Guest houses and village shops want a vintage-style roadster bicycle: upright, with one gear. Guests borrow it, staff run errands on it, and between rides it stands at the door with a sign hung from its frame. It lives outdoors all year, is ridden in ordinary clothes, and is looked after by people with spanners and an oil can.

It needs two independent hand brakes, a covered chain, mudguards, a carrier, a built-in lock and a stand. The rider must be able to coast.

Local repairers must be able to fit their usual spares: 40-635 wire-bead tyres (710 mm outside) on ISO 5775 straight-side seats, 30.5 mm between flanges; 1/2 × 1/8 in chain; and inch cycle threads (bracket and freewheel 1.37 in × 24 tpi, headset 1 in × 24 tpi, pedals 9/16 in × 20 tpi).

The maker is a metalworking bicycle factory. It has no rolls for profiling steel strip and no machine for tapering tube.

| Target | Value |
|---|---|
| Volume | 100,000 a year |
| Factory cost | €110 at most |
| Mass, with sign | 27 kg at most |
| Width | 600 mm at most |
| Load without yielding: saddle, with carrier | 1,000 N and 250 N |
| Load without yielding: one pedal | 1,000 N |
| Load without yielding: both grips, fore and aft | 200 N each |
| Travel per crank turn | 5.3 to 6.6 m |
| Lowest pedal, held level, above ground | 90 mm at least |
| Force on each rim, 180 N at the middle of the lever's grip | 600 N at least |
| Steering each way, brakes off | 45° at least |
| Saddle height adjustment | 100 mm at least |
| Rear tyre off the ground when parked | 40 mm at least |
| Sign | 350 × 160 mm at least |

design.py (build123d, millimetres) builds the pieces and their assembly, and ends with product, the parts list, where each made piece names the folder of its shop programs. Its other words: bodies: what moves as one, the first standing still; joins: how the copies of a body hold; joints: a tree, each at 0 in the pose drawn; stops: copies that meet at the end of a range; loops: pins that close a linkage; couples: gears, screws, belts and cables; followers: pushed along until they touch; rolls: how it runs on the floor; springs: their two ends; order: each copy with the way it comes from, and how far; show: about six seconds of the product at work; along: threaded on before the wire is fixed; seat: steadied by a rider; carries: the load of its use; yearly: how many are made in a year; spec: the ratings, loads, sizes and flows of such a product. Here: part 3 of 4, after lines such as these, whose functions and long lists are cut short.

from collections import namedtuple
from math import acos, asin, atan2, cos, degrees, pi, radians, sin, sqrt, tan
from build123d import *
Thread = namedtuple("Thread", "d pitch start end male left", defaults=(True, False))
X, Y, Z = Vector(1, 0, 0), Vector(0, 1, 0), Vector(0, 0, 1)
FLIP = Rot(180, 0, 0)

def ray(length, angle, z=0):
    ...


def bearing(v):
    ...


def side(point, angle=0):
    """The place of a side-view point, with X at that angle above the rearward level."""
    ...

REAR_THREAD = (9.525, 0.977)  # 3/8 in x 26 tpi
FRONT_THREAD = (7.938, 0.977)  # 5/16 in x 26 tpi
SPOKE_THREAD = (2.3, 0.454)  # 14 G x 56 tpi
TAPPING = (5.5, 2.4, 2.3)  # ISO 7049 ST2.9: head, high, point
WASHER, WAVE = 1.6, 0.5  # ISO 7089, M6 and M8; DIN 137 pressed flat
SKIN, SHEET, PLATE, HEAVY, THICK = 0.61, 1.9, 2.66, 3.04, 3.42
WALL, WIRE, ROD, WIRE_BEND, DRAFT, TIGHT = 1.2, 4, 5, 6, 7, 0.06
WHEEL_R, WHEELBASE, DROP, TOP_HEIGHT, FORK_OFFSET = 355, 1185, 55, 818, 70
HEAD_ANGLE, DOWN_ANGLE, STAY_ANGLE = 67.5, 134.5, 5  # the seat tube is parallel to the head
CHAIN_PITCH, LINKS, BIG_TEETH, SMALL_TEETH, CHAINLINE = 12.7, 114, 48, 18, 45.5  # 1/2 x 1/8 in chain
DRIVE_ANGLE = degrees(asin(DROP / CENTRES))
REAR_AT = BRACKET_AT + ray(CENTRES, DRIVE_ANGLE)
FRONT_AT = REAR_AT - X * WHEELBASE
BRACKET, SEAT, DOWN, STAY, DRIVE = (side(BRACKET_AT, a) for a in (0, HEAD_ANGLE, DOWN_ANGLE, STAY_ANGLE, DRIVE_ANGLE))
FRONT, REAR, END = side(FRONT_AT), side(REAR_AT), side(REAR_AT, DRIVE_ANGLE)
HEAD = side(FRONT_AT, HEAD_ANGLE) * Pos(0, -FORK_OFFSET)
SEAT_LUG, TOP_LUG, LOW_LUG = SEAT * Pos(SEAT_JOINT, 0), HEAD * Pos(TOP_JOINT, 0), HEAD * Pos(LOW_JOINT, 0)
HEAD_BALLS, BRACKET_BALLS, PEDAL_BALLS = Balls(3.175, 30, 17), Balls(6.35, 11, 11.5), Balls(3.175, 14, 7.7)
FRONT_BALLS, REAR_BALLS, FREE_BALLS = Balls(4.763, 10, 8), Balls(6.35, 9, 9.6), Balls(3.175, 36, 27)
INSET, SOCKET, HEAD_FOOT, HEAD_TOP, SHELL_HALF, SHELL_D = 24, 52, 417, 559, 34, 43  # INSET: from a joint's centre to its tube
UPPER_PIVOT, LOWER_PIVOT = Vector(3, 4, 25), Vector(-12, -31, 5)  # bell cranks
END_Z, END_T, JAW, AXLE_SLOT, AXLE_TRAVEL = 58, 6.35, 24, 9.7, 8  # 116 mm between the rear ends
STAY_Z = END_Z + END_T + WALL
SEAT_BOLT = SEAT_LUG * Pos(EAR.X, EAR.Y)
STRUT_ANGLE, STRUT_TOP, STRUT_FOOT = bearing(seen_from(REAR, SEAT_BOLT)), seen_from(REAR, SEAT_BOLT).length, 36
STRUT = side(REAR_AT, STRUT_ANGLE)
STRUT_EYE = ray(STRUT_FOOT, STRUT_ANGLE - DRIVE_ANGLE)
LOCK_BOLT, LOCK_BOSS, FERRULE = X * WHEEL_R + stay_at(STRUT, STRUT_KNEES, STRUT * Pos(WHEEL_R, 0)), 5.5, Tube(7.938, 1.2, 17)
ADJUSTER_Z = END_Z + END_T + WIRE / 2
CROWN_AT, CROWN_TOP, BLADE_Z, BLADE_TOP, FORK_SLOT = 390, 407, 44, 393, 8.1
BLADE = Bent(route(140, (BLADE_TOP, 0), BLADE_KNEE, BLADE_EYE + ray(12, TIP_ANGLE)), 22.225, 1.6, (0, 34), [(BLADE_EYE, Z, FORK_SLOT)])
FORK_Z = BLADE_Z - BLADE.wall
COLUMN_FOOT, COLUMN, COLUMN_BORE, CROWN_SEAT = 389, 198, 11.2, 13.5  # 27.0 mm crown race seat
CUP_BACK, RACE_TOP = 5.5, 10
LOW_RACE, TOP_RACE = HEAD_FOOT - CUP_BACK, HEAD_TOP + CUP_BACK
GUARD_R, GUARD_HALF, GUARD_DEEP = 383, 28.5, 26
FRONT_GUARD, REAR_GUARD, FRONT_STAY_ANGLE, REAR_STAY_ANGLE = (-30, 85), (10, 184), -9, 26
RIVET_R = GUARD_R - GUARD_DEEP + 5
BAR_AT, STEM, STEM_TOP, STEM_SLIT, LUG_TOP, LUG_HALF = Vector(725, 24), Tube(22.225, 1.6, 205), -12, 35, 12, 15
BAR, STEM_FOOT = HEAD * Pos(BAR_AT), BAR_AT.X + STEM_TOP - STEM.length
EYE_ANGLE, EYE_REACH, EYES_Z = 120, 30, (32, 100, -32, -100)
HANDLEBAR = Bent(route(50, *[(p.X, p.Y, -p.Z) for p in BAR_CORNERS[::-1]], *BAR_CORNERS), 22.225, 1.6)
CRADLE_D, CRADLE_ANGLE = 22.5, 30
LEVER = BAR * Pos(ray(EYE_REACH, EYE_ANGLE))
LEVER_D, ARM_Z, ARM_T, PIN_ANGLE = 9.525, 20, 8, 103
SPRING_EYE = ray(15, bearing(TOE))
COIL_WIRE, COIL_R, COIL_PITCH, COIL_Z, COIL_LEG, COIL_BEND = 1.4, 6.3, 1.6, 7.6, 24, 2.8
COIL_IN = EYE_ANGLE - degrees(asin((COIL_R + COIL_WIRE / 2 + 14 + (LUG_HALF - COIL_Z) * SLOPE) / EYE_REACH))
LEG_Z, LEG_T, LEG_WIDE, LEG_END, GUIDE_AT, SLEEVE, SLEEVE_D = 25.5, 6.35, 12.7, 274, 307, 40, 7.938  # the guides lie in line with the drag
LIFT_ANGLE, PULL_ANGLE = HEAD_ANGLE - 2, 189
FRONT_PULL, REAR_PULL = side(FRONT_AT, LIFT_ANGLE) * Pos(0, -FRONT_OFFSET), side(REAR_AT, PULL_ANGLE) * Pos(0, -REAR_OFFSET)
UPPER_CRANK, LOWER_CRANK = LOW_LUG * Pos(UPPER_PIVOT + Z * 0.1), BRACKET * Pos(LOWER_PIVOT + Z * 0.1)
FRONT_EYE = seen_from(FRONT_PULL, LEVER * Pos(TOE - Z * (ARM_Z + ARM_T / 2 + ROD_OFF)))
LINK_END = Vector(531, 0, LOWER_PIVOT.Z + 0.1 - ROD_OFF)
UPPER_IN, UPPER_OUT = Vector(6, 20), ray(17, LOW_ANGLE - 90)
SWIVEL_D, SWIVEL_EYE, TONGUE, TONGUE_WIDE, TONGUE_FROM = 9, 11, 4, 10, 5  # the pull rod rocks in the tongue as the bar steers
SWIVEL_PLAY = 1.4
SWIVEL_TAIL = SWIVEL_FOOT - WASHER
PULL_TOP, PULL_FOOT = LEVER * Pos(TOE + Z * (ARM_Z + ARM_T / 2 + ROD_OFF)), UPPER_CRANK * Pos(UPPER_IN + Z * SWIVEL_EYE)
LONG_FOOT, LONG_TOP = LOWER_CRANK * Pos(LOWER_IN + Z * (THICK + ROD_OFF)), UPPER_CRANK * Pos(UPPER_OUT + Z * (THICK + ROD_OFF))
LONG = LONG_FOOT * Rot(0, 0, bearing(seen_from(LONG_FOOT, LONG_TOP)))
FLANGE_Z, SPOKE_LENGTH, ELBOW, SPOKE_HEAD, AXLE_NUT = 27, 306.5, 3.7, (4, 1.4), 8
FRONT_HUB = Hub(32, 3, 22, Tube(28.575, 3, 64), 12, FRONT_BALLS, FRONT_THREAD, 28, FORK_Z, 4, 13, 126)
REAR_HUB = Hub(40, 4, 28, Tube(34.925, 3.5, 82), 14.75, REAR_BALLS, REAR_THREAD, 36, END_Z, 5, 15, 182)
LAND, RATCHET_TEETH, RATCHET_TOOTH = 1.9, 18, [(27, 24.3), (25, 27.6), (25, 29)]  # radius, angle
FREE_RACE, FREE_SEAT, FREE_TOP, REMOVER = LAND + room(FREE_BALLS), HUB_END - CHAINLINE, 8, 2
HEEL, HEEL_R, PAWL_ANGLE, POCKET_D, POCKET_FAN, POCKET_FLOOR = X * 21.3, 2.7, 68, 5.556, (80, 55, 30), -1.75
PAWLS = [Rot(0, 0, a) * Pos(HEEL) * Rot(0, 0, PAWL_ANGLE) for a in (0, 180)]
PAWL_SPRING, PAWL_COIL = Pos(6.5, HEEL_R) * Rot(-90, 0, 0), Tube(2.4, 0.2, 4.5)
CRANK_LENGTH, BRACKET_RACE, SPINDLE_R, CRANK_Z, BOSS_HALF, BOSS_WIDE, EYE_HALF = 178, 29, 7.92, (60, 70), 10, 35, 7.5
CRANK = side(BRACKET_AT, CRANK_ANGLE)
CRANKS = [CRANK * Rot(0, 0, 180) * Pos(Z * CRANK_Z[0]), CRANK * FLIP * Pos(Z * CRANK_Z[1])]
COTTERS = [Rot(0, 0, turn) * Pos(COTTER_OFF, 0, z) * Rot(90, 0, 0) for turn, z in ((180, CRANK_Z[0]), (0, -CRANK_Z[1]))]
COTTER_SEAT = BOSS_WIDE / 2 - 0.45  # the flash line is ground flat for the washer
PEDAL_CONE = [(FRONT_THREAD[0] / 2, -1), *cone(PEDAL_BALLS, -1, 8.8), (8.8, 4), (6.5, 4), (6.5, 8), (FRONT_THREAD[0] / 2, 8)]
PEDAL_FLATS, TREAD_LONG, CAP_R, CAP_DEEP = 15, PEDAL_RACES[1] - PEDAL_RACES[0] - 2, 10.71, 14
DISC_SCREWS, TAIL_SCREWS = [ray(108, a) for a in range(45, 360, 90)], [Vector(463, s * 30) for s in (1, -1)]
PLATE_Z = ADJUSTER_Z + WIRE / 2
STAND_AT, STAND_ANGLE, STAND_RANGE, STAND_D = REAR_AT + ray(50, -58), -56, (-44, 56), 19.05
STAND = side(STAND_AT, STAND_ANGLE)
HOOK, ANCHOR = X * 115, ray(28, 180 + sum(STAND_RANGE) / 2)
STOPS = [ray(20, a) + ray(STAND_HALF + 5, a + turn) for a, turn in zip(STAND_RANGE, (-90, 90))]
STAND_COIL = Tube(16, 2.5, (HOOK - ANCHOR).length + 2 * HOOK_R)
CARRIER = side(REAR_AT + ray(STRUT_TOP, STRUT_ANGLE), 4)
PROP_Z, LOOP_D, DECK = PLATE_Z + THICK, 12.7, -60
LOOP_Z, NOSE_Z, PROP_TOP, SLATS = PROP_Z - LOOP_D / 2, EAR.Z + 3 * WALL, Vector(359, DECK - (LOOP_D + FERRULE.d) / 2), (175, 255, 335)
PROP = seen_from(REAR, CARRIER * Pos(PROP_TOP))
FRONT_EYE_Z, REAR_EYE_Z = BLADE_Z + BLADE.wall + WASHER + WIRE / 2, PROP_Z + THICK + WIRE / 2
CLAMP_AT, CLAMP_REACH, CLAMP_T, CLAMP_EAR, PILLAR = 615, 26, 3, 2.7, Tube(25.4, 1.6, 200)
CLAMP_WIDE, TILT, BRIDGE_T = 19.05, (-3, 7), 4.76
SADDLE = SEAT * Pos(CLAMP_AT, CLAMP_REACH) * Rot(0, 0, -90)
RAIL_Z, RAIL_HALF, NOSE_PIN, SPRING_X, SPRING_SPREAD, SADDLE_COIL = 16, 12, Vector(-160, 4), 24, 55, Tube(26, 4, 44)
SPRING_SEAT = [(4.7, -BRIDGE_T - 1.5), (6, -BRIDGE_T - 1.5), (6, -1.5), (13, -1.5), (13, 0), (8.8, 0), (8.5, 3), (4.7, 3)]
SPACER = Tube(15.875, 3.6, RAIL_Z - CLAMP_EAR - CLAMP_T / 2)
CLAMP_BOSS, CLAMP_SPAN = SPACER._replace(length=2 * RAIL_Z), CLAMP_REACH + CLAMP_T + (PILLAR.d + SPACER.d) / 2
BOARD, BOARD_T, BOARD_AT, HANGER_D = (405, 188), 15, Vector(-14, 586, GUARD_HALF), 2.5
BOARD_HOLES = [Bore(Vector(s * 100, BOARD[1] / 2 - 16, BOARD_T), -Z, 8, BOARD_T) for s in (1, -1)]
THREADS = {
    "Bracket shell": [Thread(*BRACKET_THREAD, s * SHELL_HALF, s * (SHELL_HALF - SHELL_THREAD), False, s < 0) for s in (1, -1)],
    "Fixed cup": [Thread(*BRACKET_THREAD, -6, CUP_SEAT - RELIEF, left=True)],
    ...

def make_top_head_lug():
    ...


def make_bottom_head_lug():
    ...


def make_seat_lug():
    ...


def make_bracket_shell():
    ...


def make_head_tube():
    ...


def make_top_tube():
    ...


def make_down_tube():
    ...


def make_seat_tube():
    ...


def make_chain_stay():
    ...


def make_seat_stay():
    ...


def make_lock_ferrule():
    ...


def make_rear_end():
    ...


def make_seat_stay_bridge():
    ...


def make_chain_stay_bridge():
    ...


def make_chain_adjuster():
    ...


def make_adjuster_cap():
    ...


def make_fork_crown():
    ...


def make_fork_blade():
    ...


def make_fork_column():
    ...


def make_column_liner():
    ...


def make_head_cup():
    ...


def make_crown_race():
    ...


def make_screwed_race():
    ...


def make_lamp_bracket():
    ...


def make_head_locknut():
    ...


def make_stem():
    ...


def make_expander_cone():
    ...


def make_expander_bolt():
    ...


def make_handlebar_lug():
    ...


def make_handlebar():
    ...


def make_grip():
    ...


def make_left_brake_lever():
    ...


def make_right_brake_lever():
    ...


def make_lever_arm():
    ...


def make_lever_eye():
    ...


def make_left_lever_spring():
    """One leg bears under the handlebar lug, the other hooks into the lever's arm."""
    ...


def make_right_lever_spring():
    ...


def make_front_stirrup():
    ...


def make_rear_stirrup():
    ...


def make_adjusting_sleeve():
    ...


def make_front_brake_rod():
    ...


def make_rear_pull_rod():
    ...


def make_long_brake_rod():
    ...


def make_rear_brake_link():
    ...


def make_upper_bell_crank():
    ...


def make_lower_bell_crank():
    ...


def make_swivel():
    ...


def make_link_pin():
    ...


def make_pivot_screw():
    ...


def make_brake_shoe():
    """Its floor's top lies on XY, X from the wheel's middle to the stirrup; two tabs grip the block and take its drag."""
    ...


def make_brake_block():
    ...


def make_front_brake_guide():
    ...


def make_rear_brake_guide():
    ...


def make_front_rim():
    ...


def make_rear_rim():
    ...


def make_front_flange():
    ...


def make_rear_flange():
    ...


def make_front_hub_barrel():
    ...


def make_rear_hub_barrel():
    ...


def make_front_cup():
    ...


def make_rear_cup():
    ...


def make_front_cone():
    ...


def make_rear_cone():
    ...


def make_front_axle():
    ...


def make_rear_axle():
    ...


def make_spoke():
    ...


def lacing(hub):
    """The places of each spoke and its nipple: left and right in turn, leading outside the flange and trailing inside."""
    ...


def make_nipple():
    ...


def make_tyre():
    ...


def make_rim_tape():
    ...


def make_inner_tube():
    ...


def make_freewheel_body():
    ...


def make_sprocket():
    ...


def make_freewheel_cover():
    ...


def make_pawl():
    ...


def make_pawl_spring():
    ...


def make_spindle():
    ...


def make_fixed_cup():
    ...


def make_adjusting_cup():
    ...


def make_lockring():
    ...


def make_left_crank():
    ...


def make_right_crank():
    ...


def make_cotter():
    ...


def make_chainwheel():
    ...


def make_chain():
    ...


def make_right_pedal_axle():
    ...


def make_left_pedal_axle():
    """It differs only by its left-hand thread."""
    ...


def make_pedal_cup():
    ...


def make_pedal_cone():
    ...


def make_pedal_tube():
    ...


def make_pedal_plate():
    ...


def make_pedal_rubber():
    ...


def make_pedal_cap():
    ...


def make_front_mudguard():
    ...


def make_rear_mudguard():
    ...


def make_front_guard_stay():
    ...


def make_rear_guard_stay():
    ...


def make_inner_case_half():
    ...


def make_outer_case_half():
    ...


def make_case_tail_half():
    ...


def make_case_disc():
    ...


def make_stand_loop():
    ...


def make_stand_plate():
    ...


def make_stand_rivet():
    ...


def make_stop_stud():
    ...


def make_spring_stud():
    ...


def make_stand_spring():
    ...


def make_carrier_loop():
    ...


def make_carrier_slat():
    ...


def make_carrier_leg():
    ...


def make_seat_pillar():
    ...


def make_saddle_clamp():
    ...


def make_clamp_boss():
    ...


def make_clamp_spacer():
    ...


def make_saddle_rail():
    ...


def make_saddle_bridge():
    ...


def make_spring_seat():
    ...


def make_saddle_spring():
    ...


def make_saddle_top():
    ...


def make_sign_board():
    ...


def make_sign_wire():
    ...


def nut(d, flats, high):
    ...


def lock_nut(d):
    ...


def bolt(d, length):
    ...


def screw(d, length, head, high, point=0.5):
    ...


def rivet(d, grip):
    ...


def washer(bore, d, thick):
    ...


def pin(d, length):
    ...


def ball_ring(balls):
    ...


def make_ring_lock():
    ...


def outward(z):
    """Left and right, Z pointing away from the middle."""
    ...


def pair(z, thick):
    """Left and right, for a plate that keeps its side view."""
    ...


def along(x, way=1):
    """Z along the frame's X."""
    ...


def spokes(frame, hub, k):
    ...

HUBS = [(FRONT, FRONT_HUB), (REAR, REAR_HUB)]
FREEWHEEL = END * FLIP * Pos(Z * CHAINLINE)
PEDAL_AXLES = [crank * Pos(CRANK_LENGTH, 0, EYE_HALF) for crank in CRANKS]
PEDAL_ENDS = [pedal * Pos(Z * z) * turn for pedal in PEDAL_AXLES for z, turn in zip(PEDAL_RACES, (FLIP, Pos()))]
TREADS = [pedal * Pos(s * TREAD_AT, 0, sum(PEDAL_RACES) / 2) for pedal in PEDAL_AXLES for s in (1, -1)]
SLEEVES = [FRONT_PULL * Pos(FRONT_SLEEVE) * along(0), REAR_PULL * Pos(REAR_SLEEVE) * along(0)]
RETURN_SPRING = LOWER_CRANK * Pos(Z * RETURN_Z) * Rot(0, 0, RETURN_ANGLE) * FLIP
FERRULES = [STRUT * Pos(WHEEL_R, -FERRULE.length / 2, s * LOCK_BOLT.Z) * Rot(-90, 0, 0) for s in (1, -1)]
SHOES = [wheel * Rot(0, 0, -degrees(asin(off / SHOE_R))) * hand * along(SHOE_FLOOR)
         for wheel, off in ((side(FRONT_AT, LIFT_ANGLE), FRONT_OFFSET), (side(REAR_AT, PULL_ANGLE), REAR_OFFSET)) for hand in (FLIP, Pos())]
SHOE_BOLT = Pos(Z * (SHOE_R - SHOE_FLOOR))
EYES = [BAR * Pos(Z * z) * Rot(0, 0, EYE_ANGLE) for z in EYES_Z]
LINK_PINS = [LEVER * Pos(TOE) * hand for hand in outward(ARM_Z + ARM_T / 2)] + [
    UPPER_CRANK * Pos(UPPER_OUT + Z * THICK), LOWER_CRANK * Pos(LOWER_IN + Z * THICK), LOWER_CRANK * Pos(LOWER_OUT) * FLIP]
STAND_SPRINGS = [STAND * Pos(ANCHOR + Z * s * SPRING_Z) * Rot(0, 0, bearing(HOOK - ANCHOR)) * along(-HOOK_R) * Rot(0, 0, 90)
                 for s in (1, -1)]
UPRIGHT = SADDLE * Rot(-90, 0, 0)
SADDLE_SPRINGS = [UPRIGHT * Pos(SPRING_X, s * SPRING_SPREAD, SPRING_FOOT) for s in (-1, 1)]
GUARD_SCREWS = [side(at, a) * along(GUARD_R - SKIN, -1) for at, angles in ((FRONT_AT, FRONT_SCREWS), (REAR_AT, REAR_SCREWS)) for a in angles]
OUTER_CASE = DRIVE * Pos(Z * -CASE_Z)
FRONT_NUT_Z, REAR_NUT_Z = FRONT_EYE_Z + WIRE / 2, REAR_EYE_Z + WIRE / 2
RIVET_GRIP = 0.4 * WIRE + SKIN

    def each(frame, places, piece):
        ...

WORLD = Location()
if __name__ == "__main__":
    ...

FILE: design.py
    nut_m5, nut_m6, nut_m8, wave_m5 = lock_nut(5), lock_nut(6), lock_nut(8), washer(5.3, 10, WAVE)
    washer_m6, washer_m8, locknut = washer(6.4, 12, WASHER), washer(8.4, 16, WASHER), nut(FRONT_THREAD[0], FRONT_HUB.flats, FRONT_HUB.locknut)
    guard_rivet = rivet(3, RIVET_GRIP)
    assembly = Compound(children=[
        BRACKET * make_bracket_shell(),  # Bracket shell-1
        SEAT * along(INSET) * make_seat_tube(),  # Seat tube-1
        DOWN * along(INSET) * make_down_tube(),  # Down tube-1

        TOP_LUG * Rot(0, 0, -HEAD_ANGLE) * along(INSET) * make_top_tube(),  # Top tube-1
        HEAD * along(HEAD_FOOT) * make_head_tube(),  # Head tube-1
        TOP_LUG * make_top_head_lug(),  # Top head lug-1
        LOW_LUG * make_bottom_head_lug(),  # Bottom head lug-1
        SEAT_LUG * make_seat_lug(),  # Seat lug-1
        *each(STAY, outward(0), make_chain_stay()),  # Chain stay
        side(REAR_AT, 180) * along(GUARD_R) * make_chain_stay_bridge(),  # Chain stay bridge-1
        *each(END, pair(END_Z, END_T), make_rear_end()),  # Rear end
        *each(STRUT, outward(0), make_seat_stay()),  # Seat stay
        STRUT * along(GUARD_R) * make_seat_stay_bridge(),  # Seat stay bridge-1
        *each(WORLD, FERRULES, make_lock_ferrule()),  # Lock ferrule
        STRUT * Pos(WHEEL_R, -FERRULE.length / 2) * Rot(90, 0, 0) * make_ring_lock(),  # Ring lock-1
        *each(WORLD, [ferrule * Pos(Z * (FERRULE.length + WAVE)) for ferrule in FERRULES], bolt(5, 25)),  # Lock bolt
        *each(END * Pos(STRUT_EYE), outward(STAY_Z + WALL), washer_m6),  # Washer M6
        *each(END * Pos(STRUT_EYE), outward(PROP_Z), washer(6.4, 12, WAVE)),  # Spring washer M6
        *each(END * Pos(STRUT_EYE), outward(PROP_Z + WAVE), bolt(6, 14)),  # Stay bolt
        SEAT_BOLT * Pos(Z * (NOSE_Z + WALL)) * bolt(8, 55),  # Clamp bolt-1
        SEAT_BOLT * FLIP * Pos(Z * (NOSE_Z + WALL)) * nut_m8,  # Nut M8-1

        HEAD * along(CROWN_AT) * make_fork_crown(),  # Fork crown-1
        *each(HEAD, pair(BLADE_Z, 0), make_fork_blade()),  # Fork blade
        HEAD * along(COLUMN_FOOT) * make_fork_column(),  # Fork column-1
        HEAD * along(COLUMN_FOOT) * make_column_liner(),  # Column liner-1
        HEAD * along(LOW_RACE, -1) * make_crown_race(),  # Crown race-1
        *each(HEAD, [along(LOW_RACE, -1), along(TOP_RACE)], make_head_cup()),  # Head cup
        *each(HEAD, [along(LOW_RACE), along(TOP_RACE)], ball_ring(HEAD_BALLS)),  # Head ball ring
        HEAD * along(TOP_RACE) * make_screwed_race(),  # Screwed race-1
        HEAD * along(TOP_RACE + RACE_TOP) * make_lamp_bracket(),  # Lamp bracket-1

        HEAD * along(TOP_RACE + RACE_TOP + THICK) * make_head_locknut(),  # Head locknut-1
        HEAD * along(STEM_FOOT) * make_stem(),  # Stem-1
        HEAD * along(STEM_FOOT) * make_expander_cone(),  # Expander cone-1
        HEAD * along(BAR_AT.X + LUG_TOP) * make_expander_bolt(),  # Expander bolt-1
        BAR * make_handlebar_lug(),  # Handlebar lug-1
        BAR * make_handlebar(),  # Handlebar-1
        *each(BAR, [Location(Plane(HANDLEBAR.path @ k, z_dir=(HANDLEBAR.path % k) * s)) for k, s in ((1, 1), (0, -1))], make_grip()),  # Grip

        LEVER * make_left_brake_lever(),  # Left brake lever-1
        LEVER * make_right_brake_lever(),  # Right brake lever-1
        *each(LEVER, pair(ARM_Z, 0), make_lever_arm()),  # Lever arm
        *each(LEVER * Rot(0, 0, PIN_ANGLE), [p * along(-8) for p in pair(ARM_Z, 0)], pin(4, 16)),  # Arm pin
        LEVER * make_left_lever_spring(),  # Left lever spring-1
        LEVER * make_right_lever_spring(),  # Right lever spring-1
        RETURN_SPRING * make_left_lever_spring(),  # Bell crank spring-1
        *each(WORLD, [eye * along(0) * Rot(0, 0, 90) for eye in EYES], make_lever_eye()),  # Lever eye
        FRONT_PULL * make_front_brake_rod(),  # Front brake rod-1
        PULL_FOOT * make_rear_pull_rod(),  # Rear pull rod-1
        *each(PULL_FOOT, [along(s * (TONGUE / 2 + SWIVEL_PLAY), s) for s in (1, -1)], nut_m5),  # Pull rod nut
        UPPER_CRANK * Pos(UPPER_IN) * make_swivel(),  # Swivel-1
        UPPER_CRANK * Pos(UPPER_IN + Z * SWIVEL_TAIL) * washer_m6,  # Swivel washer-1
        UPPER_CRANK * make_upper_bell_crank(),  # Upper bell crank-1
        LONG * make_long_brake_rod(),  # Long brake rod-1
        LOWER_CRANK * make_lower_bell_crank(),  # Lower bell crank-1
        REAR_PULL * make_rear_brake_link(),  # Rear brake link-1
        *each(WORLD, [LOW_LUG * Pos(UPPER_PIVOT), BRACKET * Pos(LOWER_PIVOT)], make_pivot_screw()),  # Pivot screw
        *each(WORLD, LINK_PINS, make_link_pin()),  # Link pin
        FRONT_PULL * Rot(90, 0, 0) * make_front_stirrup(),  # Front stirrup-1
        REAR_PULL * Rot(90, 0, 0) * make_rear_stirrup(),  # Rear stirrup-1
        *each(WORLD, SLEEVES, make_adjusting_sleeve()),  # Adjusting sleeve
        *each(WORLD, [sleeve * FLIP * Pos(Z * (LEG_T + WAVE)) for sleeve in SLEEVES], bolt(5, 16)),  # Sleeve screw
        *each(WORLD, SHOES, make_brake_shoe()),  # Brake shoe
        *each(WORLD, SHOES, make_brake_block()),  # Brake block
        *each(WORLD, [shoe * SHOE_BOLT * along(LEG_Z + LEG_T / 2) for shoe in SHOES], bolt(5, 16)),  # Shoe bolt
        *each(WORLD, [shoe * SHOE_BOLT * along(LEG_Z - LEG_T / 2 - SHEET, -1) for shoe in SHOES], nut_m5),  # Nut M5
        *each(WORLD, [place * FLIP * Pos(Z * THICK) for place in LINK_PINS[2:]], nut_m5),  # Nut M5
        *each(FRONT_PULL, [along(GUIDE_AT, s) * Rot(0, 0, 180) for s in (1, -1)], make_front_brake_guide()),  # Front brake guide
        *each(REAR_PULL, [along(GUIDE_AT, s) * Rot(0, 0, 180) for s in (1, -1)], make_rear_brake_guide()),  # Rear brake guide

        FRONT * make_front_rim(),  # Front rim-1
        REAR * make_rear_rim(),  # Rear rim-1
        *each(WORLD, [FRONT, REAR], make_tyre()),  # Tyre
        *each(WORLD, [FRONT, REAR], make_inner_tube()),  # Inner tube
        *each(WORLD, [FRONT, REAR], make_rim_tape()),  # Rim tape
        *each(WORLD, spokes(*HUBS[0], 0) + spokes(*HUBS[1], 0), make_spoke()),  # Spoke
        *each(WORLD, spokes(*HUBS[0], 1) + spokes(*HUBS[1], 1), make_nipple()),  # Nipple
        FRONT * make_front_hub_barrel(),  # Front hub barrel-1
        REAR * FLIP * make_rear_hub_barrel(),  # Rear hub barrel-1
        *each(FRONT, outward(FLANGE_Z - PLATE / 2), make_front_flange()),  # Front flange
        *each(REAR, outward(FLANGE_Z - PLATE / 2), make_rear_flange()),  # Rear flange
        *each(FRONT, outward(FRONT_HUB.race), make_front_cup()),  # Front cup
        *each(REAR, outward(REAR_HUB.race), make_rear_cup()),  # Rear cup
        *each(FRONT, outward(FRONT_HUB.race), ball_ring(FRONT_BALLS)),  # Front ball ring
        *each(REAR, outward(REAR_HUB.race), ball_ring(REAR_BALLS)),  # Rear ball ring
        *each(FRONT, outward(FRONT_HUB.race), make_front_cone()),  # Front cone
        *each(REAR, outward(REAR_HUB.race), make_rear_cone()),  # Rear cone
        FRONT * make_front_axle(),  # Front axle-1
        REAR * make_rear_axle(),  # Rear axle-1
        *each(FRONT, outward(FORK_Z - FRONT_HUB.locknut), locknut),  # Cone locknut
        *each(REAR, outward(END_Z - REAR_HUB.locknut), nut(REAR_THREAD[0], REAR_HUB.flats, REAR_HUB.locknut)),  # Rear cone locknut
        *each(FRONT, outward(BLADE_Z + BLADE.wall) + outward(FRONT_NUT_Z), washer_m8),  # Front axle washer
        *each(REAR, outward(REAR_NUT_Z), washer(10.5, 20, 2)),  # Rear axle washer
        *each(FRONT, outward(FRONT_NUT_Z + WASHER), nut(FRONT_THREAD[0], FRONT_HUB.flats, AXLE_NUT)),  # Front axle nut
        *each(REAR, outward(REAR_NUT_Z + 2), nut(REAR_THREAD[0], REAR_HUB.flats, AXLE_NUT)),  # Rear axle nut
        *each(END, outward(ADJUSTER_Z), make_chain_adjuster()),  # Chain adjuster
        *each(END, [hand * along(JAW) for hand in outward(ADJUSTER_Z)], make_adjuster_cap()),  # Adjuster cap
        *each(END, [hand * along(JAW + PLATE) for hand in outward(ADJUSTER_Z)], lock_nut(4)),  # Adjusting nut

        FREEWHEEL * make_freewheel_body(),  # Freewheel body-1
        FREEWHEEL * make_sprocket(),  # Sprocket-1
        FREEWHEEL * make_freewheel_cover(),  # Freewheel cover-1
        *each(FREEWHEEL, pair(-FREE_RACE, 0), ball_ring(FREE_BALLS)),  # Freewheel ball ring
        *each(FREEWHEEL, PAWLS, make_pawl()),  # Pawl
        *each(FREEWHEEL, [pawl * Pos(Z * (LAND - 6.1)) for pawl in PAWLS], pin(2, 6)),  # Pawl pin
        *each(FREEWHEEL, [pawl * PAWL_SPRING for pawl in PAWLS], make_pawl_spring()),  # Pawl spring

        CRANK * make_spindle(),  # Spindle-1
        *each(BRACKET, outward(BRACKET_RACE), ball_ring(BRACKET_BALLS)),  # Bracket ball ring
        BRACKET * FLIP * Pos(Z * BRACKET_RACE) * make_fixed_cup(),  # Fixed cup-1
        BRACKET * Pos(Z * BRACKET_RACE) * make_adjusting_cup(),  # Adjusting cup-1
        BRACKET * Pos(Z * SHELL_HALF) * make_lockring(),  # Lockring-1
        CRANKS[0] * make_left_crank(),  # Left crank-1
        CRANKS[1] * make_right_crank(),  # Right crank-1
        *each(CRANK, COTTERS, make_cotter()),  # Cotter
        *each(CRANK, [cotter * Pos(Z * COTTER_SEAT) for cotter in COTTERS], washer_m6),  # Washer M6
        *each(CRANK, [cotter * Pos(Z * (COTTER_SEAT + WASHER)) for cotter in COTTERS], nut_m6),  # Nut M6
        CRANK * Pos(Z * -CHAINLINE) * make_chainwheel(),  # Chainwheel-1
        DRIVE * Pos(Z * -CHAINLINE) * make_chain(),  # Chain-1

        PEDAL_AXLES[0] * make_left_pedal_axle(),  # Left pedal axle-1
        PEDAL_AXLES[1] * make_right_pedal_axle(),  # Right pedal axle-1
        *each(WORLD, PEDAL_ENDS, make_pedal_cup()),  # Pedal cup
        *each(WORLD, PEDAL_ENDS, ball_ring(PEDAL_BALLS)),  # Pedal ball ring
        *each(WORLD, [end * Pos(Z * -1) for end in PEDAL_ENDS], make_pedal_plate()),  # Pedal plate
        *each(WORLD, [end * FLIP * Pos(Z * 3.5) for end in PEDAL_ENDS[::2]], make_pedal_tube()),  # Pedal tube
        *each(WORLD, PEDAL_ENDS[1::2], make_pedal_cone()),  # Pedal cone
        *each(WORLD, [end * Pos(Z * PEDAL_CONE[-1][1]) for end in PEDAL_ENDS[1::2]], locknut),  # Cone locknut
        *each(WORLD, [end * Pos(Z * (SHEET - 0.8)) for end in PEDAL_ENDS[1::2]], make_pedal_cap()),  # Pedal cap
        *each(WORLD, TREADS, make_pedal_rubber()),  # Pedal rubber
        *each(WORLD, [tread * Pos(Z * (TREAD_LONG / 2 + SHEET)) for tread in TREADS], bolt(6, 90)),  # Pedal bolt
        *each(WORLD, [tread * FLIP * Pos(Z * (TREAD_LONG / 2 + SHEET)) for tread in TREADS], nut_m6),  # Nut M6

        FRONT * make_front_mudguard(),  # Front mudguard-1
        REAR * make_rear_mudguard(),  # Rear mudguard-1
        *each(WORLD, GUARD_SCREWS, wave_m5),  # Spring washer
        *each(WORLD, [sleeve * FLIP * Pos(Z * LEG_T) for sleeve in SLEEVES], wave_m5),  # Spring washer
        *each(WORLD, [ferrule * Pos(Z * FERRULE.length) for ferrule in FERRULES], wave_m5),  # Spring washer
        *each(WORLD, [place * Pos(Z * WAVE) for place in GUARD_SCREWS], screw(5, 10, 9.5, 3.7)),  # Guard screw
        *each(WORLD, [place * FLIP * Pos(Z * (SKIN + PLATE)) for place in GUARD_SCREWS[1:]], nut_m5),  # Nut M5
        *each(side(FRONT_AT, FRONT_STAY_ANGLE), outward(FRONT_EYE_Z), make_front_guard_stay()),  # Front guard stay
        *each(side(REAR_AT, REAR_STAY_ANGLE), outward(REAR_EYE_Z), make_rear_guard_stay()),  # Rear guard stay
        *each(FRONT * Pos(ray(RIVET_R, FRONT_STAY_ANGLE)), outward(GUARD_HALF - SKIN + RIVET_GRIP), guard_rivet),  # Guard rivet
        *each(REAR * Pos(ray(RIVET_R, REAR_STAY_ANGLE)), outward(GUARD_HALF - SKIN + RIVET_GRIP), guard_rivet),  # Guard rivet
        DRIVE * FLIP * Pos(Z * SHELL_HALF) * make_inner_case_half(),  # Inner case half-1
        OUTER_CASE * make_outer_case_half(),  # Outer case half-1
        *each(DRIVE, [FLIP * Pos(Z * (SHELL_HALF - SKIN)), Pos(Z * -END_Z)], make_case_tail_half()),  # Case tail half
        OUTER_CASE * FLIP * make_case_disc(),  # Case disc-1
        *each(OUTER_CASE, [Pos(at - Z * SKIN) * FLIP for at in DISC_SCREWS + TAIL_SCREWS[1:]], screw(2.9, 9.5, *TAPPING)),  # Case screw
        OUTER_CASE * Pos(TAIL_SCREWS[0] - Z * (SKIN + END_T)) * FLIP * screw(2.9, 13, *TAPPING),  # Tail screw-1

        *each(END, pair(PLATE_Z, THICK), make_stand_plate()),  # Stand plate
        STAND * make_stand_loop(),  # Stand loop-1
        *each(STAND, outward(PLATE_Z), make_stand_rivet()),  # Stand rivet
        *each(STAND, [Pos(at) * hand for hand in outward(PLATE_Z) for at in STOPS], make_stop_stud()),  # Stop stud
        *each(STAND, [Pos(at) * hand for at in (ANCHOR, HOOK) for hand in outward(PLATE_Z)], make_spring_stud()),  # Spring stud
        *each(WORLD, STAND_SPRINGS, make_stand_spring()),  # Stand spring
        CARRIER * make_carrier_loop(),  # Carrier loop-1
        *each(CARRIER, [Pos(x, DECK + LOOP_D / 2) * Rot(-90, 0, 0) for x in SLATS], make_carrier_slat()),  # Carrier slat

        *each(side(REAR_AT, bearing(PROP)), pair(PROP_Z, THICK), make_carrier_leg()),  # Carrier leg
        *each(CARRIER * Pos(PROP_TOP), outward(PROP_Z - FERRULE.length), make_lock_ferrule()),  # Carrier ferrule
        *each(CARRIER * Pos(PROP_TOP), outward(PROP_Z + THICK), bolt(5, 30)),  # Carrier bolt
        *each(CARRIER * Pos(PROP_TOP), [hand * FLIP for hand in outward(PROP_Z - FERRULE.length)], nut_m5),  # Nut M5

        SEAT * along(CLAMP_AT + CLAMP_WIDE / 2, -1) * make_seat_pillar(),  # Seat pillar-1
        UPRIGHT * make_saddle_clamp(),  # Saddle clamp-1

        SADDLE * Pos(CLAMP_SPAN, 0, -RAIL_Z) * make_clamp_boss(),  # Clamp boss-1
        *each(SADDLE, outward(RAIL_Z - SPACER.length), make_clamp_spacer()),  # Clamp spacer
        *each(SADDLE, pair(RAIL_Z, PLATE), make_saddle_rail()),  # Saddle rail
        *each(SADDLE * Pos(Z * (RAIL_Z + PLATE)), [Pos(), Pos(X * CLAMP_SPAN)], bolt(8, 50)),  # Saddle bolt
        *each(SADDLE * FLIP * Pos(Z * (RAIL_Z + PLATE)), [Pos(), Pos(X * CLAMP_SPAN)], nut_m8),  # Nut M8
        UPRIGHT * Pos(SPRING_X, 0, RAIL_HALF) * make_saddle_bridge(),  # Saddle bridge-1
        *each(WORLD, SADDLE_SPRINGS, make_spring_seat()),  # Spring seat
        *each(WORLD, SADDLE_SPRINGS, make_saddle_spring()),  # Saddle spring
        *each(WORLD, [seat * Pos(Z * SPRING_SEAT[0][1]) * FLIP for seat in SADDLE_SPRINGS], washer_m6),  # Washer M6
        *each(WORLD, [seat * Pos(Z * (SPRING_SEAT[0][1] - WASHER)) * FLIP for seat in SADDLE_SPRINGS], screw(4.2, 50, 8, 3.5, 3.4)),  # Saddle screw
        UPRIGHT * make_saddle_top(),  # Saddle top-1
        SADDLE * Pos(NOSE_PIN - Z * 27.5) * pin(5, 55),  # Nose pin-1

        side(BOARD_AT) * make_sign_board(),  # Sign board-1
        *each(WORLD, [side(Vector(BOARD_AT.X + hole.at.X, TOP_HEIGHT)) * along(0, -1) for hole in BOARD_HOLES], make_sign_wire()),  # Sign wire
    ])


def copies(text):
    """'Nut 1 3-5, Pin' names Nut-1, Nut-3, Nut-4, Nut-5 and Pin-1."""
    names = []
    for item in text.split(", "):
        spans = [word.split("-") for word in item.split() if word[0].isdigit()]
        name = " ".join(word for word in item.split() if not word[0].isdigit())
        names += [name] if name[0] == "@" else [f"{name}-{k}" for s in spans or ["1"] for k in range(int(s[0]), int(s[-1]) + 1)]
    return names


def world(v):
    return [v.X, -v.Z, v.Y]


def put(text, *moves, **words):
    """A step of assembly; the moves lead from its place outward, in side view."""
    if len(moves) == 1:
        words.update({"from": world(moves[0].normalized()), "travel": moves[0].length})
    elif moves:
        words["path"] = [world(move) for move in moves]
    return [{"put": copies(text), **words}]


def in_turn(text, *moves):
    return [{**put("@", *moves)[0], "put": [name]} for name in copies(text)]


def from_sides(text, travel=40, *onward):
    """Left and right copies in turn, each from its own side."""
    return [{**put("@", Z * travel * (1, -1)[k % 2], *onward)[0], "put": [name]} for k, name in enumerate(copies(text))]


def group(name, steps):
    return [{"group": name, "steps": steps}]


def joined(how, *pairs):
    """Each pair is 'copies > copies', one to one or many to one."""
    lists = [[copies(text) for text in entry.split(" > ")] for entry in pairs]
    return [[a, second[k % len(second)], how] for first, second in lists for k, a in enumerate(first)]


def hinge(name, on, frame, axis="z_axis", kind="hinge", **words):
    return {"name": name, "type": kind, "on": on, "moves": name, "at": frame.position, "axis": getattr(frame, axis).direction, **words}


def threads(listed):
    return [{"male": t.male, "d": t.d, "pitch": t.pitch, "from": [0, 0, t.start], "to": [0, 0, t.end]} for t in listed]


def made(material, finish, names, **words):
    return {name: {"folder": name.lower().replace(" ", "_"), "material": material, "finish": finish, **words,
                   **({"threads": threads(THREADS[name])} if name in THREADS else {})} for name in names.split(", ")}


def cycle_nut(name, thread, high):
    return {"bought": name, "material": "steel", "finish": "zinc steel", "threads": threads([Thread(*thread, 0, high, False)])}


def wheel_steps(end, k, first, hub, locknuts):
    steps = put(f"{end} hub barrel") + from_sides(f"{end} flange 1 2, {end} cup 1 2") + put(f"{end} rim", Z * 80)
    for n, (spoke, nipple) in enumerate(lacing(hub), first):
        steps += put(f"Spoke {n}", spoke.z_axis.direction * -20) + put(f"Nipple {n}", nipple.z_axis.direction * 30)
    steps += in_turn(f"Rim tape {k}, Inner tube {k}, Tyre {k}", Z * 80) + put(f"{end} axle", Z * 200)
    return steps + from_sides(f"{end} ball ring 1 2, {end} cone 1 2, {locknuts} 1 2", 80)


BLACK = "#26242b paint"
UP, AHEAD, BACK, LIFT, PULL = (ray(1, angle) for angle in (HEAD_ANGLE, HEAD_ANGLE + 90, DRIVE_ANGLE, LIFT_ANGLE, PULL_ANGLE))
STEERING, FRONT_BITE, REAR_BITE, SADDLE_RISE = 48, 4.3, 4.4, (-18, 95)

product = {
    "name": "Single-speed steel roadster bicycle",
    "yearly": 100000,
    "pieces": {
        **made("structural steel S355", BLACK, "Bracket shell, Seat tube, Down tube, Top tube, Head tube, Top head lug, Bottom head lug, Seat lug, "
               "Chain stay, Rear end, Seat stay, Fork crown, Fork blade, Fork column, Stand plate, Stand loop, Saddle rail, Saddle bridge, "
               "Saddle clamp, Front brake guide, Rear brake guide, Column liner"),
        **made("mild steel S235", BLACK, "Chain stay bridge, Seat stay bridge, Lock ferrule, Carrier loop, Carrier slat, "
               "Carrier leg, Front guard stay, Rear guard stay, Clamp boss"),
        **made("mild steel S235", BLACK, "Carrier ferrule", folder="lock_ferrule"),
        **made("steel DC01", BLACK, "Front mudguard, Rear mudguard, Inner case half, Outer case half, Case tail half, Case disc"),
        **made("cold-heading steel C10C", BLACK, "Stop stud, Spring stud"),
        **made("structural steel S355", "chrome", "Stem, Handlebar lug, Handlebar, Lamp bracket, Chainwheel, Seat pillar, "
               "Front stirrup, Rear stirrup, Front brake rod, Rear pull rod, Long brake rod, Rear brake link, Upper bell crank, "
               "Lower bell crank, Brake shoe"),
        **made("aluminium 6061-T6", "aluminium", "Front rim, Rear rim"),
        **made("mild steel S235", "chrome", "Front hub barrel, Rear hub barrel, Front flange, Rear flange, "
               "Lockring, Pedal plate, Pedal tube, Clamp spacer, Adjusting sleeve"),
        **made("mild steel S235", "zinc steel", "Chain adjuster, Adjuster cap"),
        **made("steel DC01", "chrome", "Pedal cap"),
        **made("cold-heading steel C10C", "chrome", "Head locknut, Lever eye"),
        **made("cold-heading steel C10C", "zinc steel", "Expander cone, Spring seat"),
        **made("cold-heading steel C10C", "zinc steel", "Stand rivet", set=True),
        **made("bolt steel 23MnB4", "zinc steel", "Swivel", set=True),
        **made("bolt steel 23MnB4", "zinc steel", "Pivot screw, Link pin, Expander bolt, Cotter"),
        **made("steel C45", "chrome", "Left crank, Left brake lever, Right brake lever"),
        **made("steel C45", "chrome", "Right crank", set=True),
        **made("steel C45", "zinc steel", "Spoke", flexible=True),
        **made("alloy steel 42CrMo4", "blackened steel", "Front axle, Rear axle, Spindle"),
        **made("case-hardening steel 16MnCr5", "chrome", "Crown race, Head cup, Screwed race"),
        **made("case-hardening steel 16MnCr5", "blackened steel", "Front cup, Rear cup, Front cone, Rear cone, Freewheel body, Sprocket, "
               "Freewheel cover, Pawl, Fixed cup, Adjusting cup, Left pedal axle, Right pedal axle, Pedal cup, Pedal cone"),
        **made("sintered steel", "zinc steel", "Lever arm"),
        **made("spring steel", "blackened steel", "Pawl spring, Stand spring, Saddle spring"),
        **made("stainless spring steel 301", "stainless steel", "Left lever spring, Right lever spring"),
        **made("stainless spring steel 301", "stainless steel", "Bell crank spring", folder="left_lever_spring"),
        **made("TPU", "#c9b79c plastic", "Grip"),
        **made("rubber EPDM", "black rubber", "Brake block, Pedal rubber"),
        **made("PA6", "#23252c plastic", "Saddle top"),
        **made("pine", "oak", "Sign board"),  # pine under a tinted oil
        **made("mild steel S235", "zinc steel", "Sign wire", flexible=True),
        **{name: {"bought": size, "finish": "zinc steel"} for name, size in {
            "Washer M6": "ISO7089 M6", "Front axle washer": "ISO7089 M8", "Rear axle washer": "ISO7089 M10", "Adjusting nut": "ISO10511 M4",
            "Nut M5": "ISO7040 M5", "Pull rod nut": "ISO7040 M5", "Nut M6": "ISO7040 M6", "Nut M8": "ISO7040 M8",
            "Shoe bolt": "ISO4017 M5x16", "Sleeve screw": "ISO4017 M5x16", "Carrier bolt": "ISO4017 M5x30", "Lock bolt": "ISO4017 M5x25",
            "Stay bolt": "ISO4017 M6x14", "Saddle bolt": "ISO4017 M8x50", "Clamp bolt": "ISO4017 M8x55", "Guard screw": "ISO7045 M5x10",
            "Case screw": "TAPPING 2.9x9.5", "Tail screw": "TAPPING 2.9x13", "Saddle screw": "TAPPING 4.2x50",
            "Spring washer": "DIN137 M5", "Spring washer M6": "DIN137 M6", "Guard rivet": "RIVET 3x2.21", "Swivel washer": "ISO7089 M6"}.items()},
        "Pedal bolt": {"bought": "hexagon bolt with shank ISO 4014 M6 x 90, 8.8", "material": "steel", "finish": "zinc steel",
                       "threads": threads([Thread(6, 1, -90, -72)])},
        "Nose pin": {"bought": "grooved pin ISO 8740 5 x 55", "material": "steel", "finish": "zinc steel"},
        **{name: {"bought": f"spring pin ISO 8752 {size}", "material": "spring steel", "finish": "blackened steel"}
           for name, size in (("Arm pin", "4 x 16"), ("Pawl pin", "2 x 6"))},
        "Cone locknut": cycle_nut("locknut 5/16 in x 26 tpi", FRONT_THREAD, FRONT_HUB.locknut),
        "Rear cone locknut": cycle_nut("locknut 3/8 in x 26 tpi", REAR_THREAD, REAR_HUB.locknut),
        "Front axle nut": cycle_nut("axle nut 5/16 in x 26 tpi", FRONT_THREAD, AXLE_NUT),
        "Rear axle nut": cycle_nut("axle nut 3/8 in x 26 tpi", REAR_THREAD, AXLE_NUT),
        "Nipple": {"bought": "spoke nipple 14 G", "material": "brass", "finish": "nickel",
                   "threads": threads([Thread(*SPOKE_THREAD, -13, 0.5, False)])},
        **{f"{name} ball ring": {"bought": f"caged bearing balls, {balls.count} x {balls.d} mm",
                                 "material": "bearing steel 100Cr6", "finish": "steel"}
           for name, balls in (("Head", HEAD_BALLS), ("Bracket", BRACKET_BALLS), ("Pedal", PEDAL_BALLS), ("Front", FRONT_BALLS),
                               ("Rear", REAR_BALLS), ("Freewheel", FREE_BALLS))},
        "Tyre": {"bought": "wire-bead tyre 40-635", "material": "rubber", "finish": "black rubber", "grams": 850},
        "Inner tube": {"bought": "butyl inner tube 40-635 with valve", "material": "rubber", "finish": "black rubber", "grams": 220},
        "Rim tape": {"bought": "rubber rim tape 20-635", "material": "rubber", "finish": "black rubber", "grams": 40},
        "Chain": {"bought": "roller chain 1/2 x 1/8 in, 114 links", "material": "steel", "finish": "blackened steel", "grams": 400},
        "Ring lock": {"bought": "bicycle ring lock", "material": "steel", "finish": "#3d2c2a paint", "grams": 250, "threads": [
            {"male": False, "d": 5, "pitch": 0.8, "from": [0, y, 0], "to": [0, y, 12]} for y in (LOCK_BOLT.Z, -LOCK_BOLT.Z)]},
    },
    "bodies": {name: copies(text) for name, text in {
        "frame": "Bracket shell",
        "steering": "Fork crown, Fork blade 1 2, Fork column, Crown race, Screwed race, Lamp bracket, Head locknut, Stem, Expander cone, "
                    "Expander bolt, Handlebar lug, Handlebar, Grip 1 2, Lever eye 1-4, Left lever spring, Right lever spring, "
                    "Front brake guide 1 2, Front axle, Front cone 1 2, Cone locknut 1 2, Front axle washer 1-4, Front axle nut 1 2, "
                    "Front mudguard, Spring washer, Guard screw, Front guard stay 1 2, Guard rivet 1 2, Column liner",
        "front wheel": "Front rim, Tyre, Inner tube, Rim tape, Spoke 1-32, Nipple 1-32, Front hub barrel, Front flange 1 2, Front cup 1 2, "
                       "Front ball ring 1 2",
        "rear wheel": "Rear rim, Tyre 2, Inner tube 2, Rim tape 2, Spoke 33-72, Nipple 33-72, Rear hub barrel, Rear flange 1 2, Rear cup 1 2, "
                      "Rear ball ring 1 2, Freewheel body, Freewheel cover, Freewheel ball ring 1 2, Pawl pin 1 2, Pawl spring 1 2",
        "freewheel": "Sprocket",
        "first pawl": "Pawl 1",
        "second pawl": "Pawl 2",
        "cranks": "Spindle, Left crank, Right crank, Cotter 1 2, Washer M6 3 4, Nut M6 1 2, Chainwheel, Left pedal axle, Right pedal axle, "
                  "Pedal cone 1 2, Cone locknut 3 4",
        "left pedal": "Pedal tube, Pedal cup 1 2, Pedal ball ring 1 2, Pedal plate 1 2, Pedal cap, Pedal rubber 1 2, Pedal bolt 1 2, Nut M6 3 4",
        "right pedal": "Pedal tube 2, Pedal cup 3 4, Pedal ball ring 3 4, Pedal plate 3 4, Pedal cap 2, Pedal rubber 3 4, Pedal bolt 3 4, Nut M6 5 6",
        "rear brake": "Left brake lever, Lever arm, Arm pin, Link pin",
        "front brake": "Right brake lever, Lever arm 2, Arm pin 2, Link pin 2",
        "front stirrup": "Front stirrup, Front brake rod, Adjusting sleeve, Sleeve screw, Spring washer 4, "
                         "Brake shoe 1 2, Brake block 1 2, Shoe bolt 1 2, Nut M5 1 2",
        "pull rod": "Rear pull rod, Pull rod nut 1 2",
        "upper bell crank": "Upper bell crank, Link pin 3, Nut M5 5",
        "swivel": "Swivel, Swivel washer",
        "long rod": "Long brake rod",
        "lower bell crank": "Lower bell crank, Link pin 4 5, Nut M5 6 7",
        "rear stirrup": "Rear stirrup, Rear brake link, Adjusting sleeve 2, Sleeve screw 2, Spring washer 5, "
                        "Brake shoe 3 4, Brake block 3 4, Shoe bolt 3 4, Nut M5 3 4",
        "stand": "Stand loop, Spring stud 3 4",
        "saddle height": "Seat pillar, Saddle clamp, Clamp boss, Clamp spacer 1 2, Saddle bolt 1 2, Nut M8 2 3",
        "saddle tilt": "Saddle rail 1 2, Saddle bridge, Spring seat 1 2, Saddle spring 1 2",
        "saddle": "Saddle top, Nose pin, Saddle screw 1 2, Washer M6 5 6",
    }.items()},
    "joins": [
        # The pivot screws, and the link pins in the lever arms, are set with thread lock
        *joined("solder",  # brazed with brass
                "Seat tube, Down tube, Chain stay 1 2 > Bracket shell", "Seat tube, Top tube > Seat lug", "Top tube, Head tube > Top head lug",
                "Down tube, Head tube > Bottom head lug", "Rear end 1 2 > Chain stay 1 2", "Fork blade 1 2, Fork column > Fork crown",
                "Stem, Handlebar > Handlebar lug", "Front flange 1 2 > Front hub barrel", "Rear flange 1 2 > Rear hub barrel",
                "Lever eye 1-4 > Handlebar", "Lock ferrule 1 2 > Seat stay 1 2", "Column liner > Fork column"),
        *joined("solder", "Outer case half > Inner case half"),
        *joined("weld",  # TIG
                "Chain stay 1 2 > Chain stay bridge", "Seat stay 1 2 > Seat stay bridge", "Rear brake guide 1 2 > Chain stay 1 2",
                "Front brake guide 1 2 > Fork blade 1 2", "Carrier slat 1-3 > Carrier loop", "Case tail half 2 > Case tail half",
                "Stop stud 1 3 2 4, Spring stud 1 2 > Stand plate 1 2", "Spring stud 3 4 > Stand loop", "Saddle rail 1 2 > Saddle bridge",
                "Clamp boss > Saddle clamp", "Carrier ferrule 1 2 > Carrier loop"),
        *joined("press", "Head cup 1 2 > Head tube", "Crown race > Fork crown", "Front cup 1 2 > Front hub barrel", "Rear cup 1 2 > Rear hub barrel",
                "Grip 1 2 > Handlebar", "Arm pin 1 2 > Lever arm 1 2", "Arm pin 1 2 > Left brake lever, Right brake lever",
                "Pawl pin 1 2 > Freewheel body", "Pedal cap 1 2 > Pedal cup 2 4", "Nose pin > Saddle top"),
        *joined("clamp", "Saddle clamp > Seat pillar"),
        *joined("clamp", "Stem > Fork column"),  # the expander spreads the slit stem; slackened, it turns and slides
        *joined("crimp", "Brake shoe 1-4 > Brake block 1-4"),
        *joined("stake", "Right crank > Chainwheel", "Stand rivet 1 2 > Stand plate 1 2", "Swivel > Swivel washer"),
        *joined("tie", "Sign wire 1 2 > Top tube", "Sign wire 1 2 > Sign board"),
    ],
    "joints": [
        # The bottom head lug's peg ends the lock before the rear brake comes on and the rods bind
        hinge("steering", "frame", LOW_LUG, "x_axis", range=[-STEERING, STEERING], holds_by="hand", after={"rear brake": 0}),
        hinge("front wheel", "steering", FRONT),
        hinge("rear wheel", "frame", REAR),
        hinge("freewheel", "rear wheel", FREEWHEEL),  # backward only: forward, the pawls drive the wheel
        hinge("first pawl", "rear wheel", FREEWHEEL * PAWLS[0], range=[-1, 12]),
        hinge("second pawl", "rear wheel", FREEWHEEL * PAWLS[1], range=[-1, 12]),
        hinge("cranks", "frame", BRACKET),
        hinge("left pedal", "cranks", PEDAL_ENDS[1]),
        hinge("right pedal", "cranks", PEDAL_ENDS[2]),
        # The levers' ranges end where new blocks touch; a full grip takes them about 4 degrees further
        hinge("front brake", "steering", LEVER * Pos(Z * EYES_Z[2]), range=[0, FRONT_BITE]),
        hinge("rear brake", "steering", LEVER * Pos(Z * EYES_Z[0]), range=[0, REAR_BITE]),
        hinge("front stirrup", "front brake", FRONT_PULL * Pos(FRONT_EYE)),
        hinge("pull rod", "rear brake", PULL_TOP, "x_axis", "ball"),
        hinge("upper bell crank", "frame", UPPER_CRANK),
        hinge("swivel", "upper bell crank", UPPER_CRANK * Pos(UPPER_IN)),
        hinge("long rod", "upper bell crank", LONG_TOP),
        hinge("lower bell crank", "frame", LOWER_CRANK),
        hinge("rear stirrup", "lower bell crank", REAR_PULL * Pos(LINK_END)),
        hinge("stand", "frame", STAND, range=STAND_RANGE, lifted=True),  # only the rear end is lifted, by the carrier
        # The slackened pillar also turns; at the top of its range 65 mm stay in the frame
        hinge("saddle height", "frame", SEAT_LUG, "x_axis", "slide", range=SADDLE_RISE, comes_out=True, holds_by=copies("Seat lug, Seat pillar")),
        hinge("saddle tilt", "saddle height", SADDLE, range=TILT, holds_by=copies("Clamp boss, Saddle rail")),
        hinge("saddle", "saddle tilt", SADDLE * Pos(NOSE_PIN), range=[-4.8, 0]),  # until the coils close
    ],
    "loops": [
        {"between": ["front stirrup", "steering"], "type": "slot", "at": (FRONT_PULL * Pos(X * GUIDE_AT)).position,
         "axis": world(Z), "along": world(LIFT)},
        {"between": ["pull rod", "swivel"], "type": "ball", "at": PULL_FOOT.position, "axis": world(UP)},
        {"between": ["long rod", "lower bell crank"], "at": LONG_FOOT.position, "axis": world(Z)},
        {"between": ["rear stirrup", "frame"], "type": "slot", "at": (REAR_PULL * Pos(X * GUIDE_AT)).position, "axis": world(Z),
         "along": REAR_PULL.x_axis.direction},
    ],
    "stops": [{"joint": joint, "at": at, "between": copies(text)} for joint, at, text in (
        ("stand", STAND_RANGE[0], "Stand loop, Stop stud 1"), ("stand", STAND_RANGE[1], "Stand loop, Stop stud 2"),
        ("steering", -STEERING, "Bottom head lug, Fork crown"), ("steering", STEERING, "Bottom head lug, Fork crown"),
        ("front brake", 0, "Lever arm 2, Handlebar"), ("front brake", FRONT_BITE, "Brake block 1, Front rim"),
        ("rear brake", 0, "Lever arm 1, Handlebar"), ("rear brake", REAR_BITE, "Brake block 3, Rear rim"),
        ("saddle", 0, "Washer M6 5, Spring seat"), ("saddle height", SADDLE_RISE[0], "Saddle rail, Seat lug"))],
    # The chain turns the sprocket, which takes the wheel along through the pawls
    "couples": [{"follows": "rear wheel", "drive": "cranks", "between": copies("Sprocket, Chainwheel"), "belt": "Chain-1"}],
    "followers": [{"joint": joint, "between": copies(f"Pawl {k}, Sprocket"), "toward": -1} for k, joint in ((1, "first pawl"), (2, "second pawl"))],
    "rolls": {"along": [-1, 0, 0], "wheels": [["front wheel", "Tyre-1"], ["rear wheel", "Tyre-2"]], "driven_by": "rear wheel"},

    "springs": [{"copy": copy, "from": [on, foot.position], "to": [moves, top.position]} for copy, on, foot, moves, top in (
        *((f"Stand spring-{k}", "frame", at, "stand", at * Pos(Z * STAND_COIL.length)) for k, at in enumerate(STAND_SPRINGS, 1)),
        *((f"Saddle spring-{k}", "saddle tilt", at, "saddle", at * Pos(Z * SADDLE_COIL.length)) for k, at in enumerate(SADDLE_SPRINGS, 1)),
        *((f"Pawl spring-{k}", pawl, FREEWHEEL * at * PAWL_SPRING, "rear wheel", FREEWHEEL * at * PAWL_SPRING * Pos(Z * PAWL_COIL.length))
          for k, at, pawl in zip((1, 2), PAWLS, ("first pawl", "second pawl"))),
        *((f"{name} spring-1", fixed, at * Pos(ray(COIL_R, COIL_IN - 90, s * COIL_Z) - ray(COIL_LEG, COIL_IN)),
           turns, at * Pos(SPRING_EYE + Z * s * (ARM_Z - 3))) for name, at, s, fixed, turns in (
            ("Left lever", LEVER, 1, "steering", "rear brake"), ("Right lever", LEVER, -1, "steering", "front brake"),
            ("Bell crank", RETURN_SPRING, 1, "frame", "lower bell crank"))))],
    "order": [
        # Frame
        *put("Bracket shell"), *in_turn("Chain stay 1 2, Chain stay bridge", ray(400, STAY_ANGLE)),
        *from_sides("Rear end 1 2, Rear brake guide 1 2", -20, Y * -100), *in_turn("Down tube, Bottom head lug", ray(60, DOWN_ANGLE)),
        *in_turn("Seat tube, Head tube", UP * 100),
        *group("top", put("Top tube") + put("Seat lug", X * 60) + put("Top head lug", X * -60)), *put("@top", UP * 100),
        # Benches
        *group("seat stays", put("Seat stay bridge") + from_sides("Seat stay 1 2") + put("Lock ferrule 1 2", ray(30, STRUT_ANGLE + 90))),
        *group("carrier", put("Carrier loop") + put("Carrier slat 1-3", Y * 80) + put("Carrier ferrule 1 2", Y * -30)),
        *group("case", put("Inner case half") + put("Outer case half", Z * -30)),
        *group("case tail", put("Case tail half") + put("Case tail half 2", Z * -30)),

        *group("left plate", put("Stand plate") + put("Stop stud 1 2, Spring stud", Z * 30)),
        *group("right plate", put("Stand plate 2") + put("Stop stud 3 4, Spring stud 2", Z * -30)),
        *group("stand", put("Stand loop") + from_sides("Spring stud 3 4") + from_sides("@left plate, @right plate", -40, Y * 100)
               + from_sides("Stand rivet 1 2, Stand spring 1 2")),
        *group("front pull", put("Front stirrup") + put("Adjusting sleeve", LIFT * 30) + in_turn("Spring washer 4, Sleeve screw", LIFT * -160)
               + put("Front brake rod", LIFT * 30)),
        *group("rear pull", put("Rear stirrup") + put("Adjusting sleeve 2", PULL * 30)
               + in_turn("Spring washer 5, Sleeve screw 2", PULL * -160) + put("Rear brake link", PULL * 30)),
        *[step for k, shoe in enumerate(SHOES, 1) for step in group(
            "shoe " + "abcd"[k - 1], put(f"Brake shoe {k}") + put(f"Brake block {k}", (side(X * 0).inverse() * shoe).z_axis.direction * 20))],
        *group("fork", put("Fork column") + in_turn("Column liner, Fork crown", UP * -110) + put("Fork blade 1 2", UP * -40)
               + from_sides("Front brake guide 1 2", -20, AHEAD * 100) + in_turn("Crown race, Head ball ring", UP * 200)
               + put("@front pull", LIFT * 38, AHEAD * 150)),
        *group("handlebar", put("Handlebar lug") + put("Stem", UP * -40) + put("Handlebar", ray(40, HEAD_ANGLE + CRADLE_ANGLE))
               + put("Expander cone", UP * -30) + put("Expander bolt", UP * 260) + put("Lever eye 1-4", ray(50, HEAD_ANGLE + EYE_ANGLE))
               + group("left arm", put("Lever arm") + put("Left lever spring", Z * -20))
               + group("right arm", put("Lever arm 2") + put("Right lever spring", Z * 20)) + in_turn("@left arm, @right arm", AHEAD * 60)
               + from_sides("Left brake lever, Right brake lever", 300) + put("Arm pin 1 2", ray(30, HEAD_ANGLE + PIN_ANGLE))
               + put("Grip 1", (HANDLEBAR.path % 1).rotate(Axis.Z, HEAD_ANGLE) * 110)
               + put("Grip 2", (HANDLEBAR.path % 0).rotate(Axis.Z, HEAD_ANGLE) * -110)),
        *group("front wheel", wheel_steps("Front", 1, 1, FRONT_HUB, "Cone locknut")),
        *group("rear wheel", wheel_steps("Rear", 2, FRONT_HUB.spokes + 1, REAR_HUB, "Rear cone locknut") + group(
            "freewheel", put("Freewheel body") + put("Pawl pin 1 2", Z * -20) + put("Pawl spring 1", ray(20, DRIVE_ANGLE + 90 - PAWL_ANGLE))
            + put("Pawl spring 2", ray(-20, DRIVE_ANGLE + 90 - PAWL_ANGLE))
            + in_turn("Freewheel ball ring, Pawl 1 2, Sprocket, Freewheel ball ring 2, Freewheel cover", Z * -30)) + put("@freewheel", Z * -80)),
        *[step for hand, k, s in (("Left", 1, 1), ("Right", 2, -1)) for step in group(
            f"{hand} pedal", put(f"Pedal tube {k}") + in_turn(f"Pedal cup {2 * k}, Pedal plate {2 * k}, Pedal bolt {2 * k - 1} {2 * k}", Z * s * 110)
            + in_turn(f"Pedal rubber {2 * k - 1} {2 * k}, Pedal cup {2 * k - 1}, Pedal plate {2 * k - 1}, Nut M6 {2 * k + 1} {2 * k + 2}, "
                      f"Pedal ball ring {2 * k - 1}, {hand} pedal axle", Z * s * -130)
            + in_turn(f"Pedal ball ring {2 * k}, Pedal cone {k}, Cone locknut {k + 2}, Pedal cap {k}", Z * s * 30))],
        *group("clamp", put("Saddle clamp") + put("Clamp boss", AHEAD * -30)),
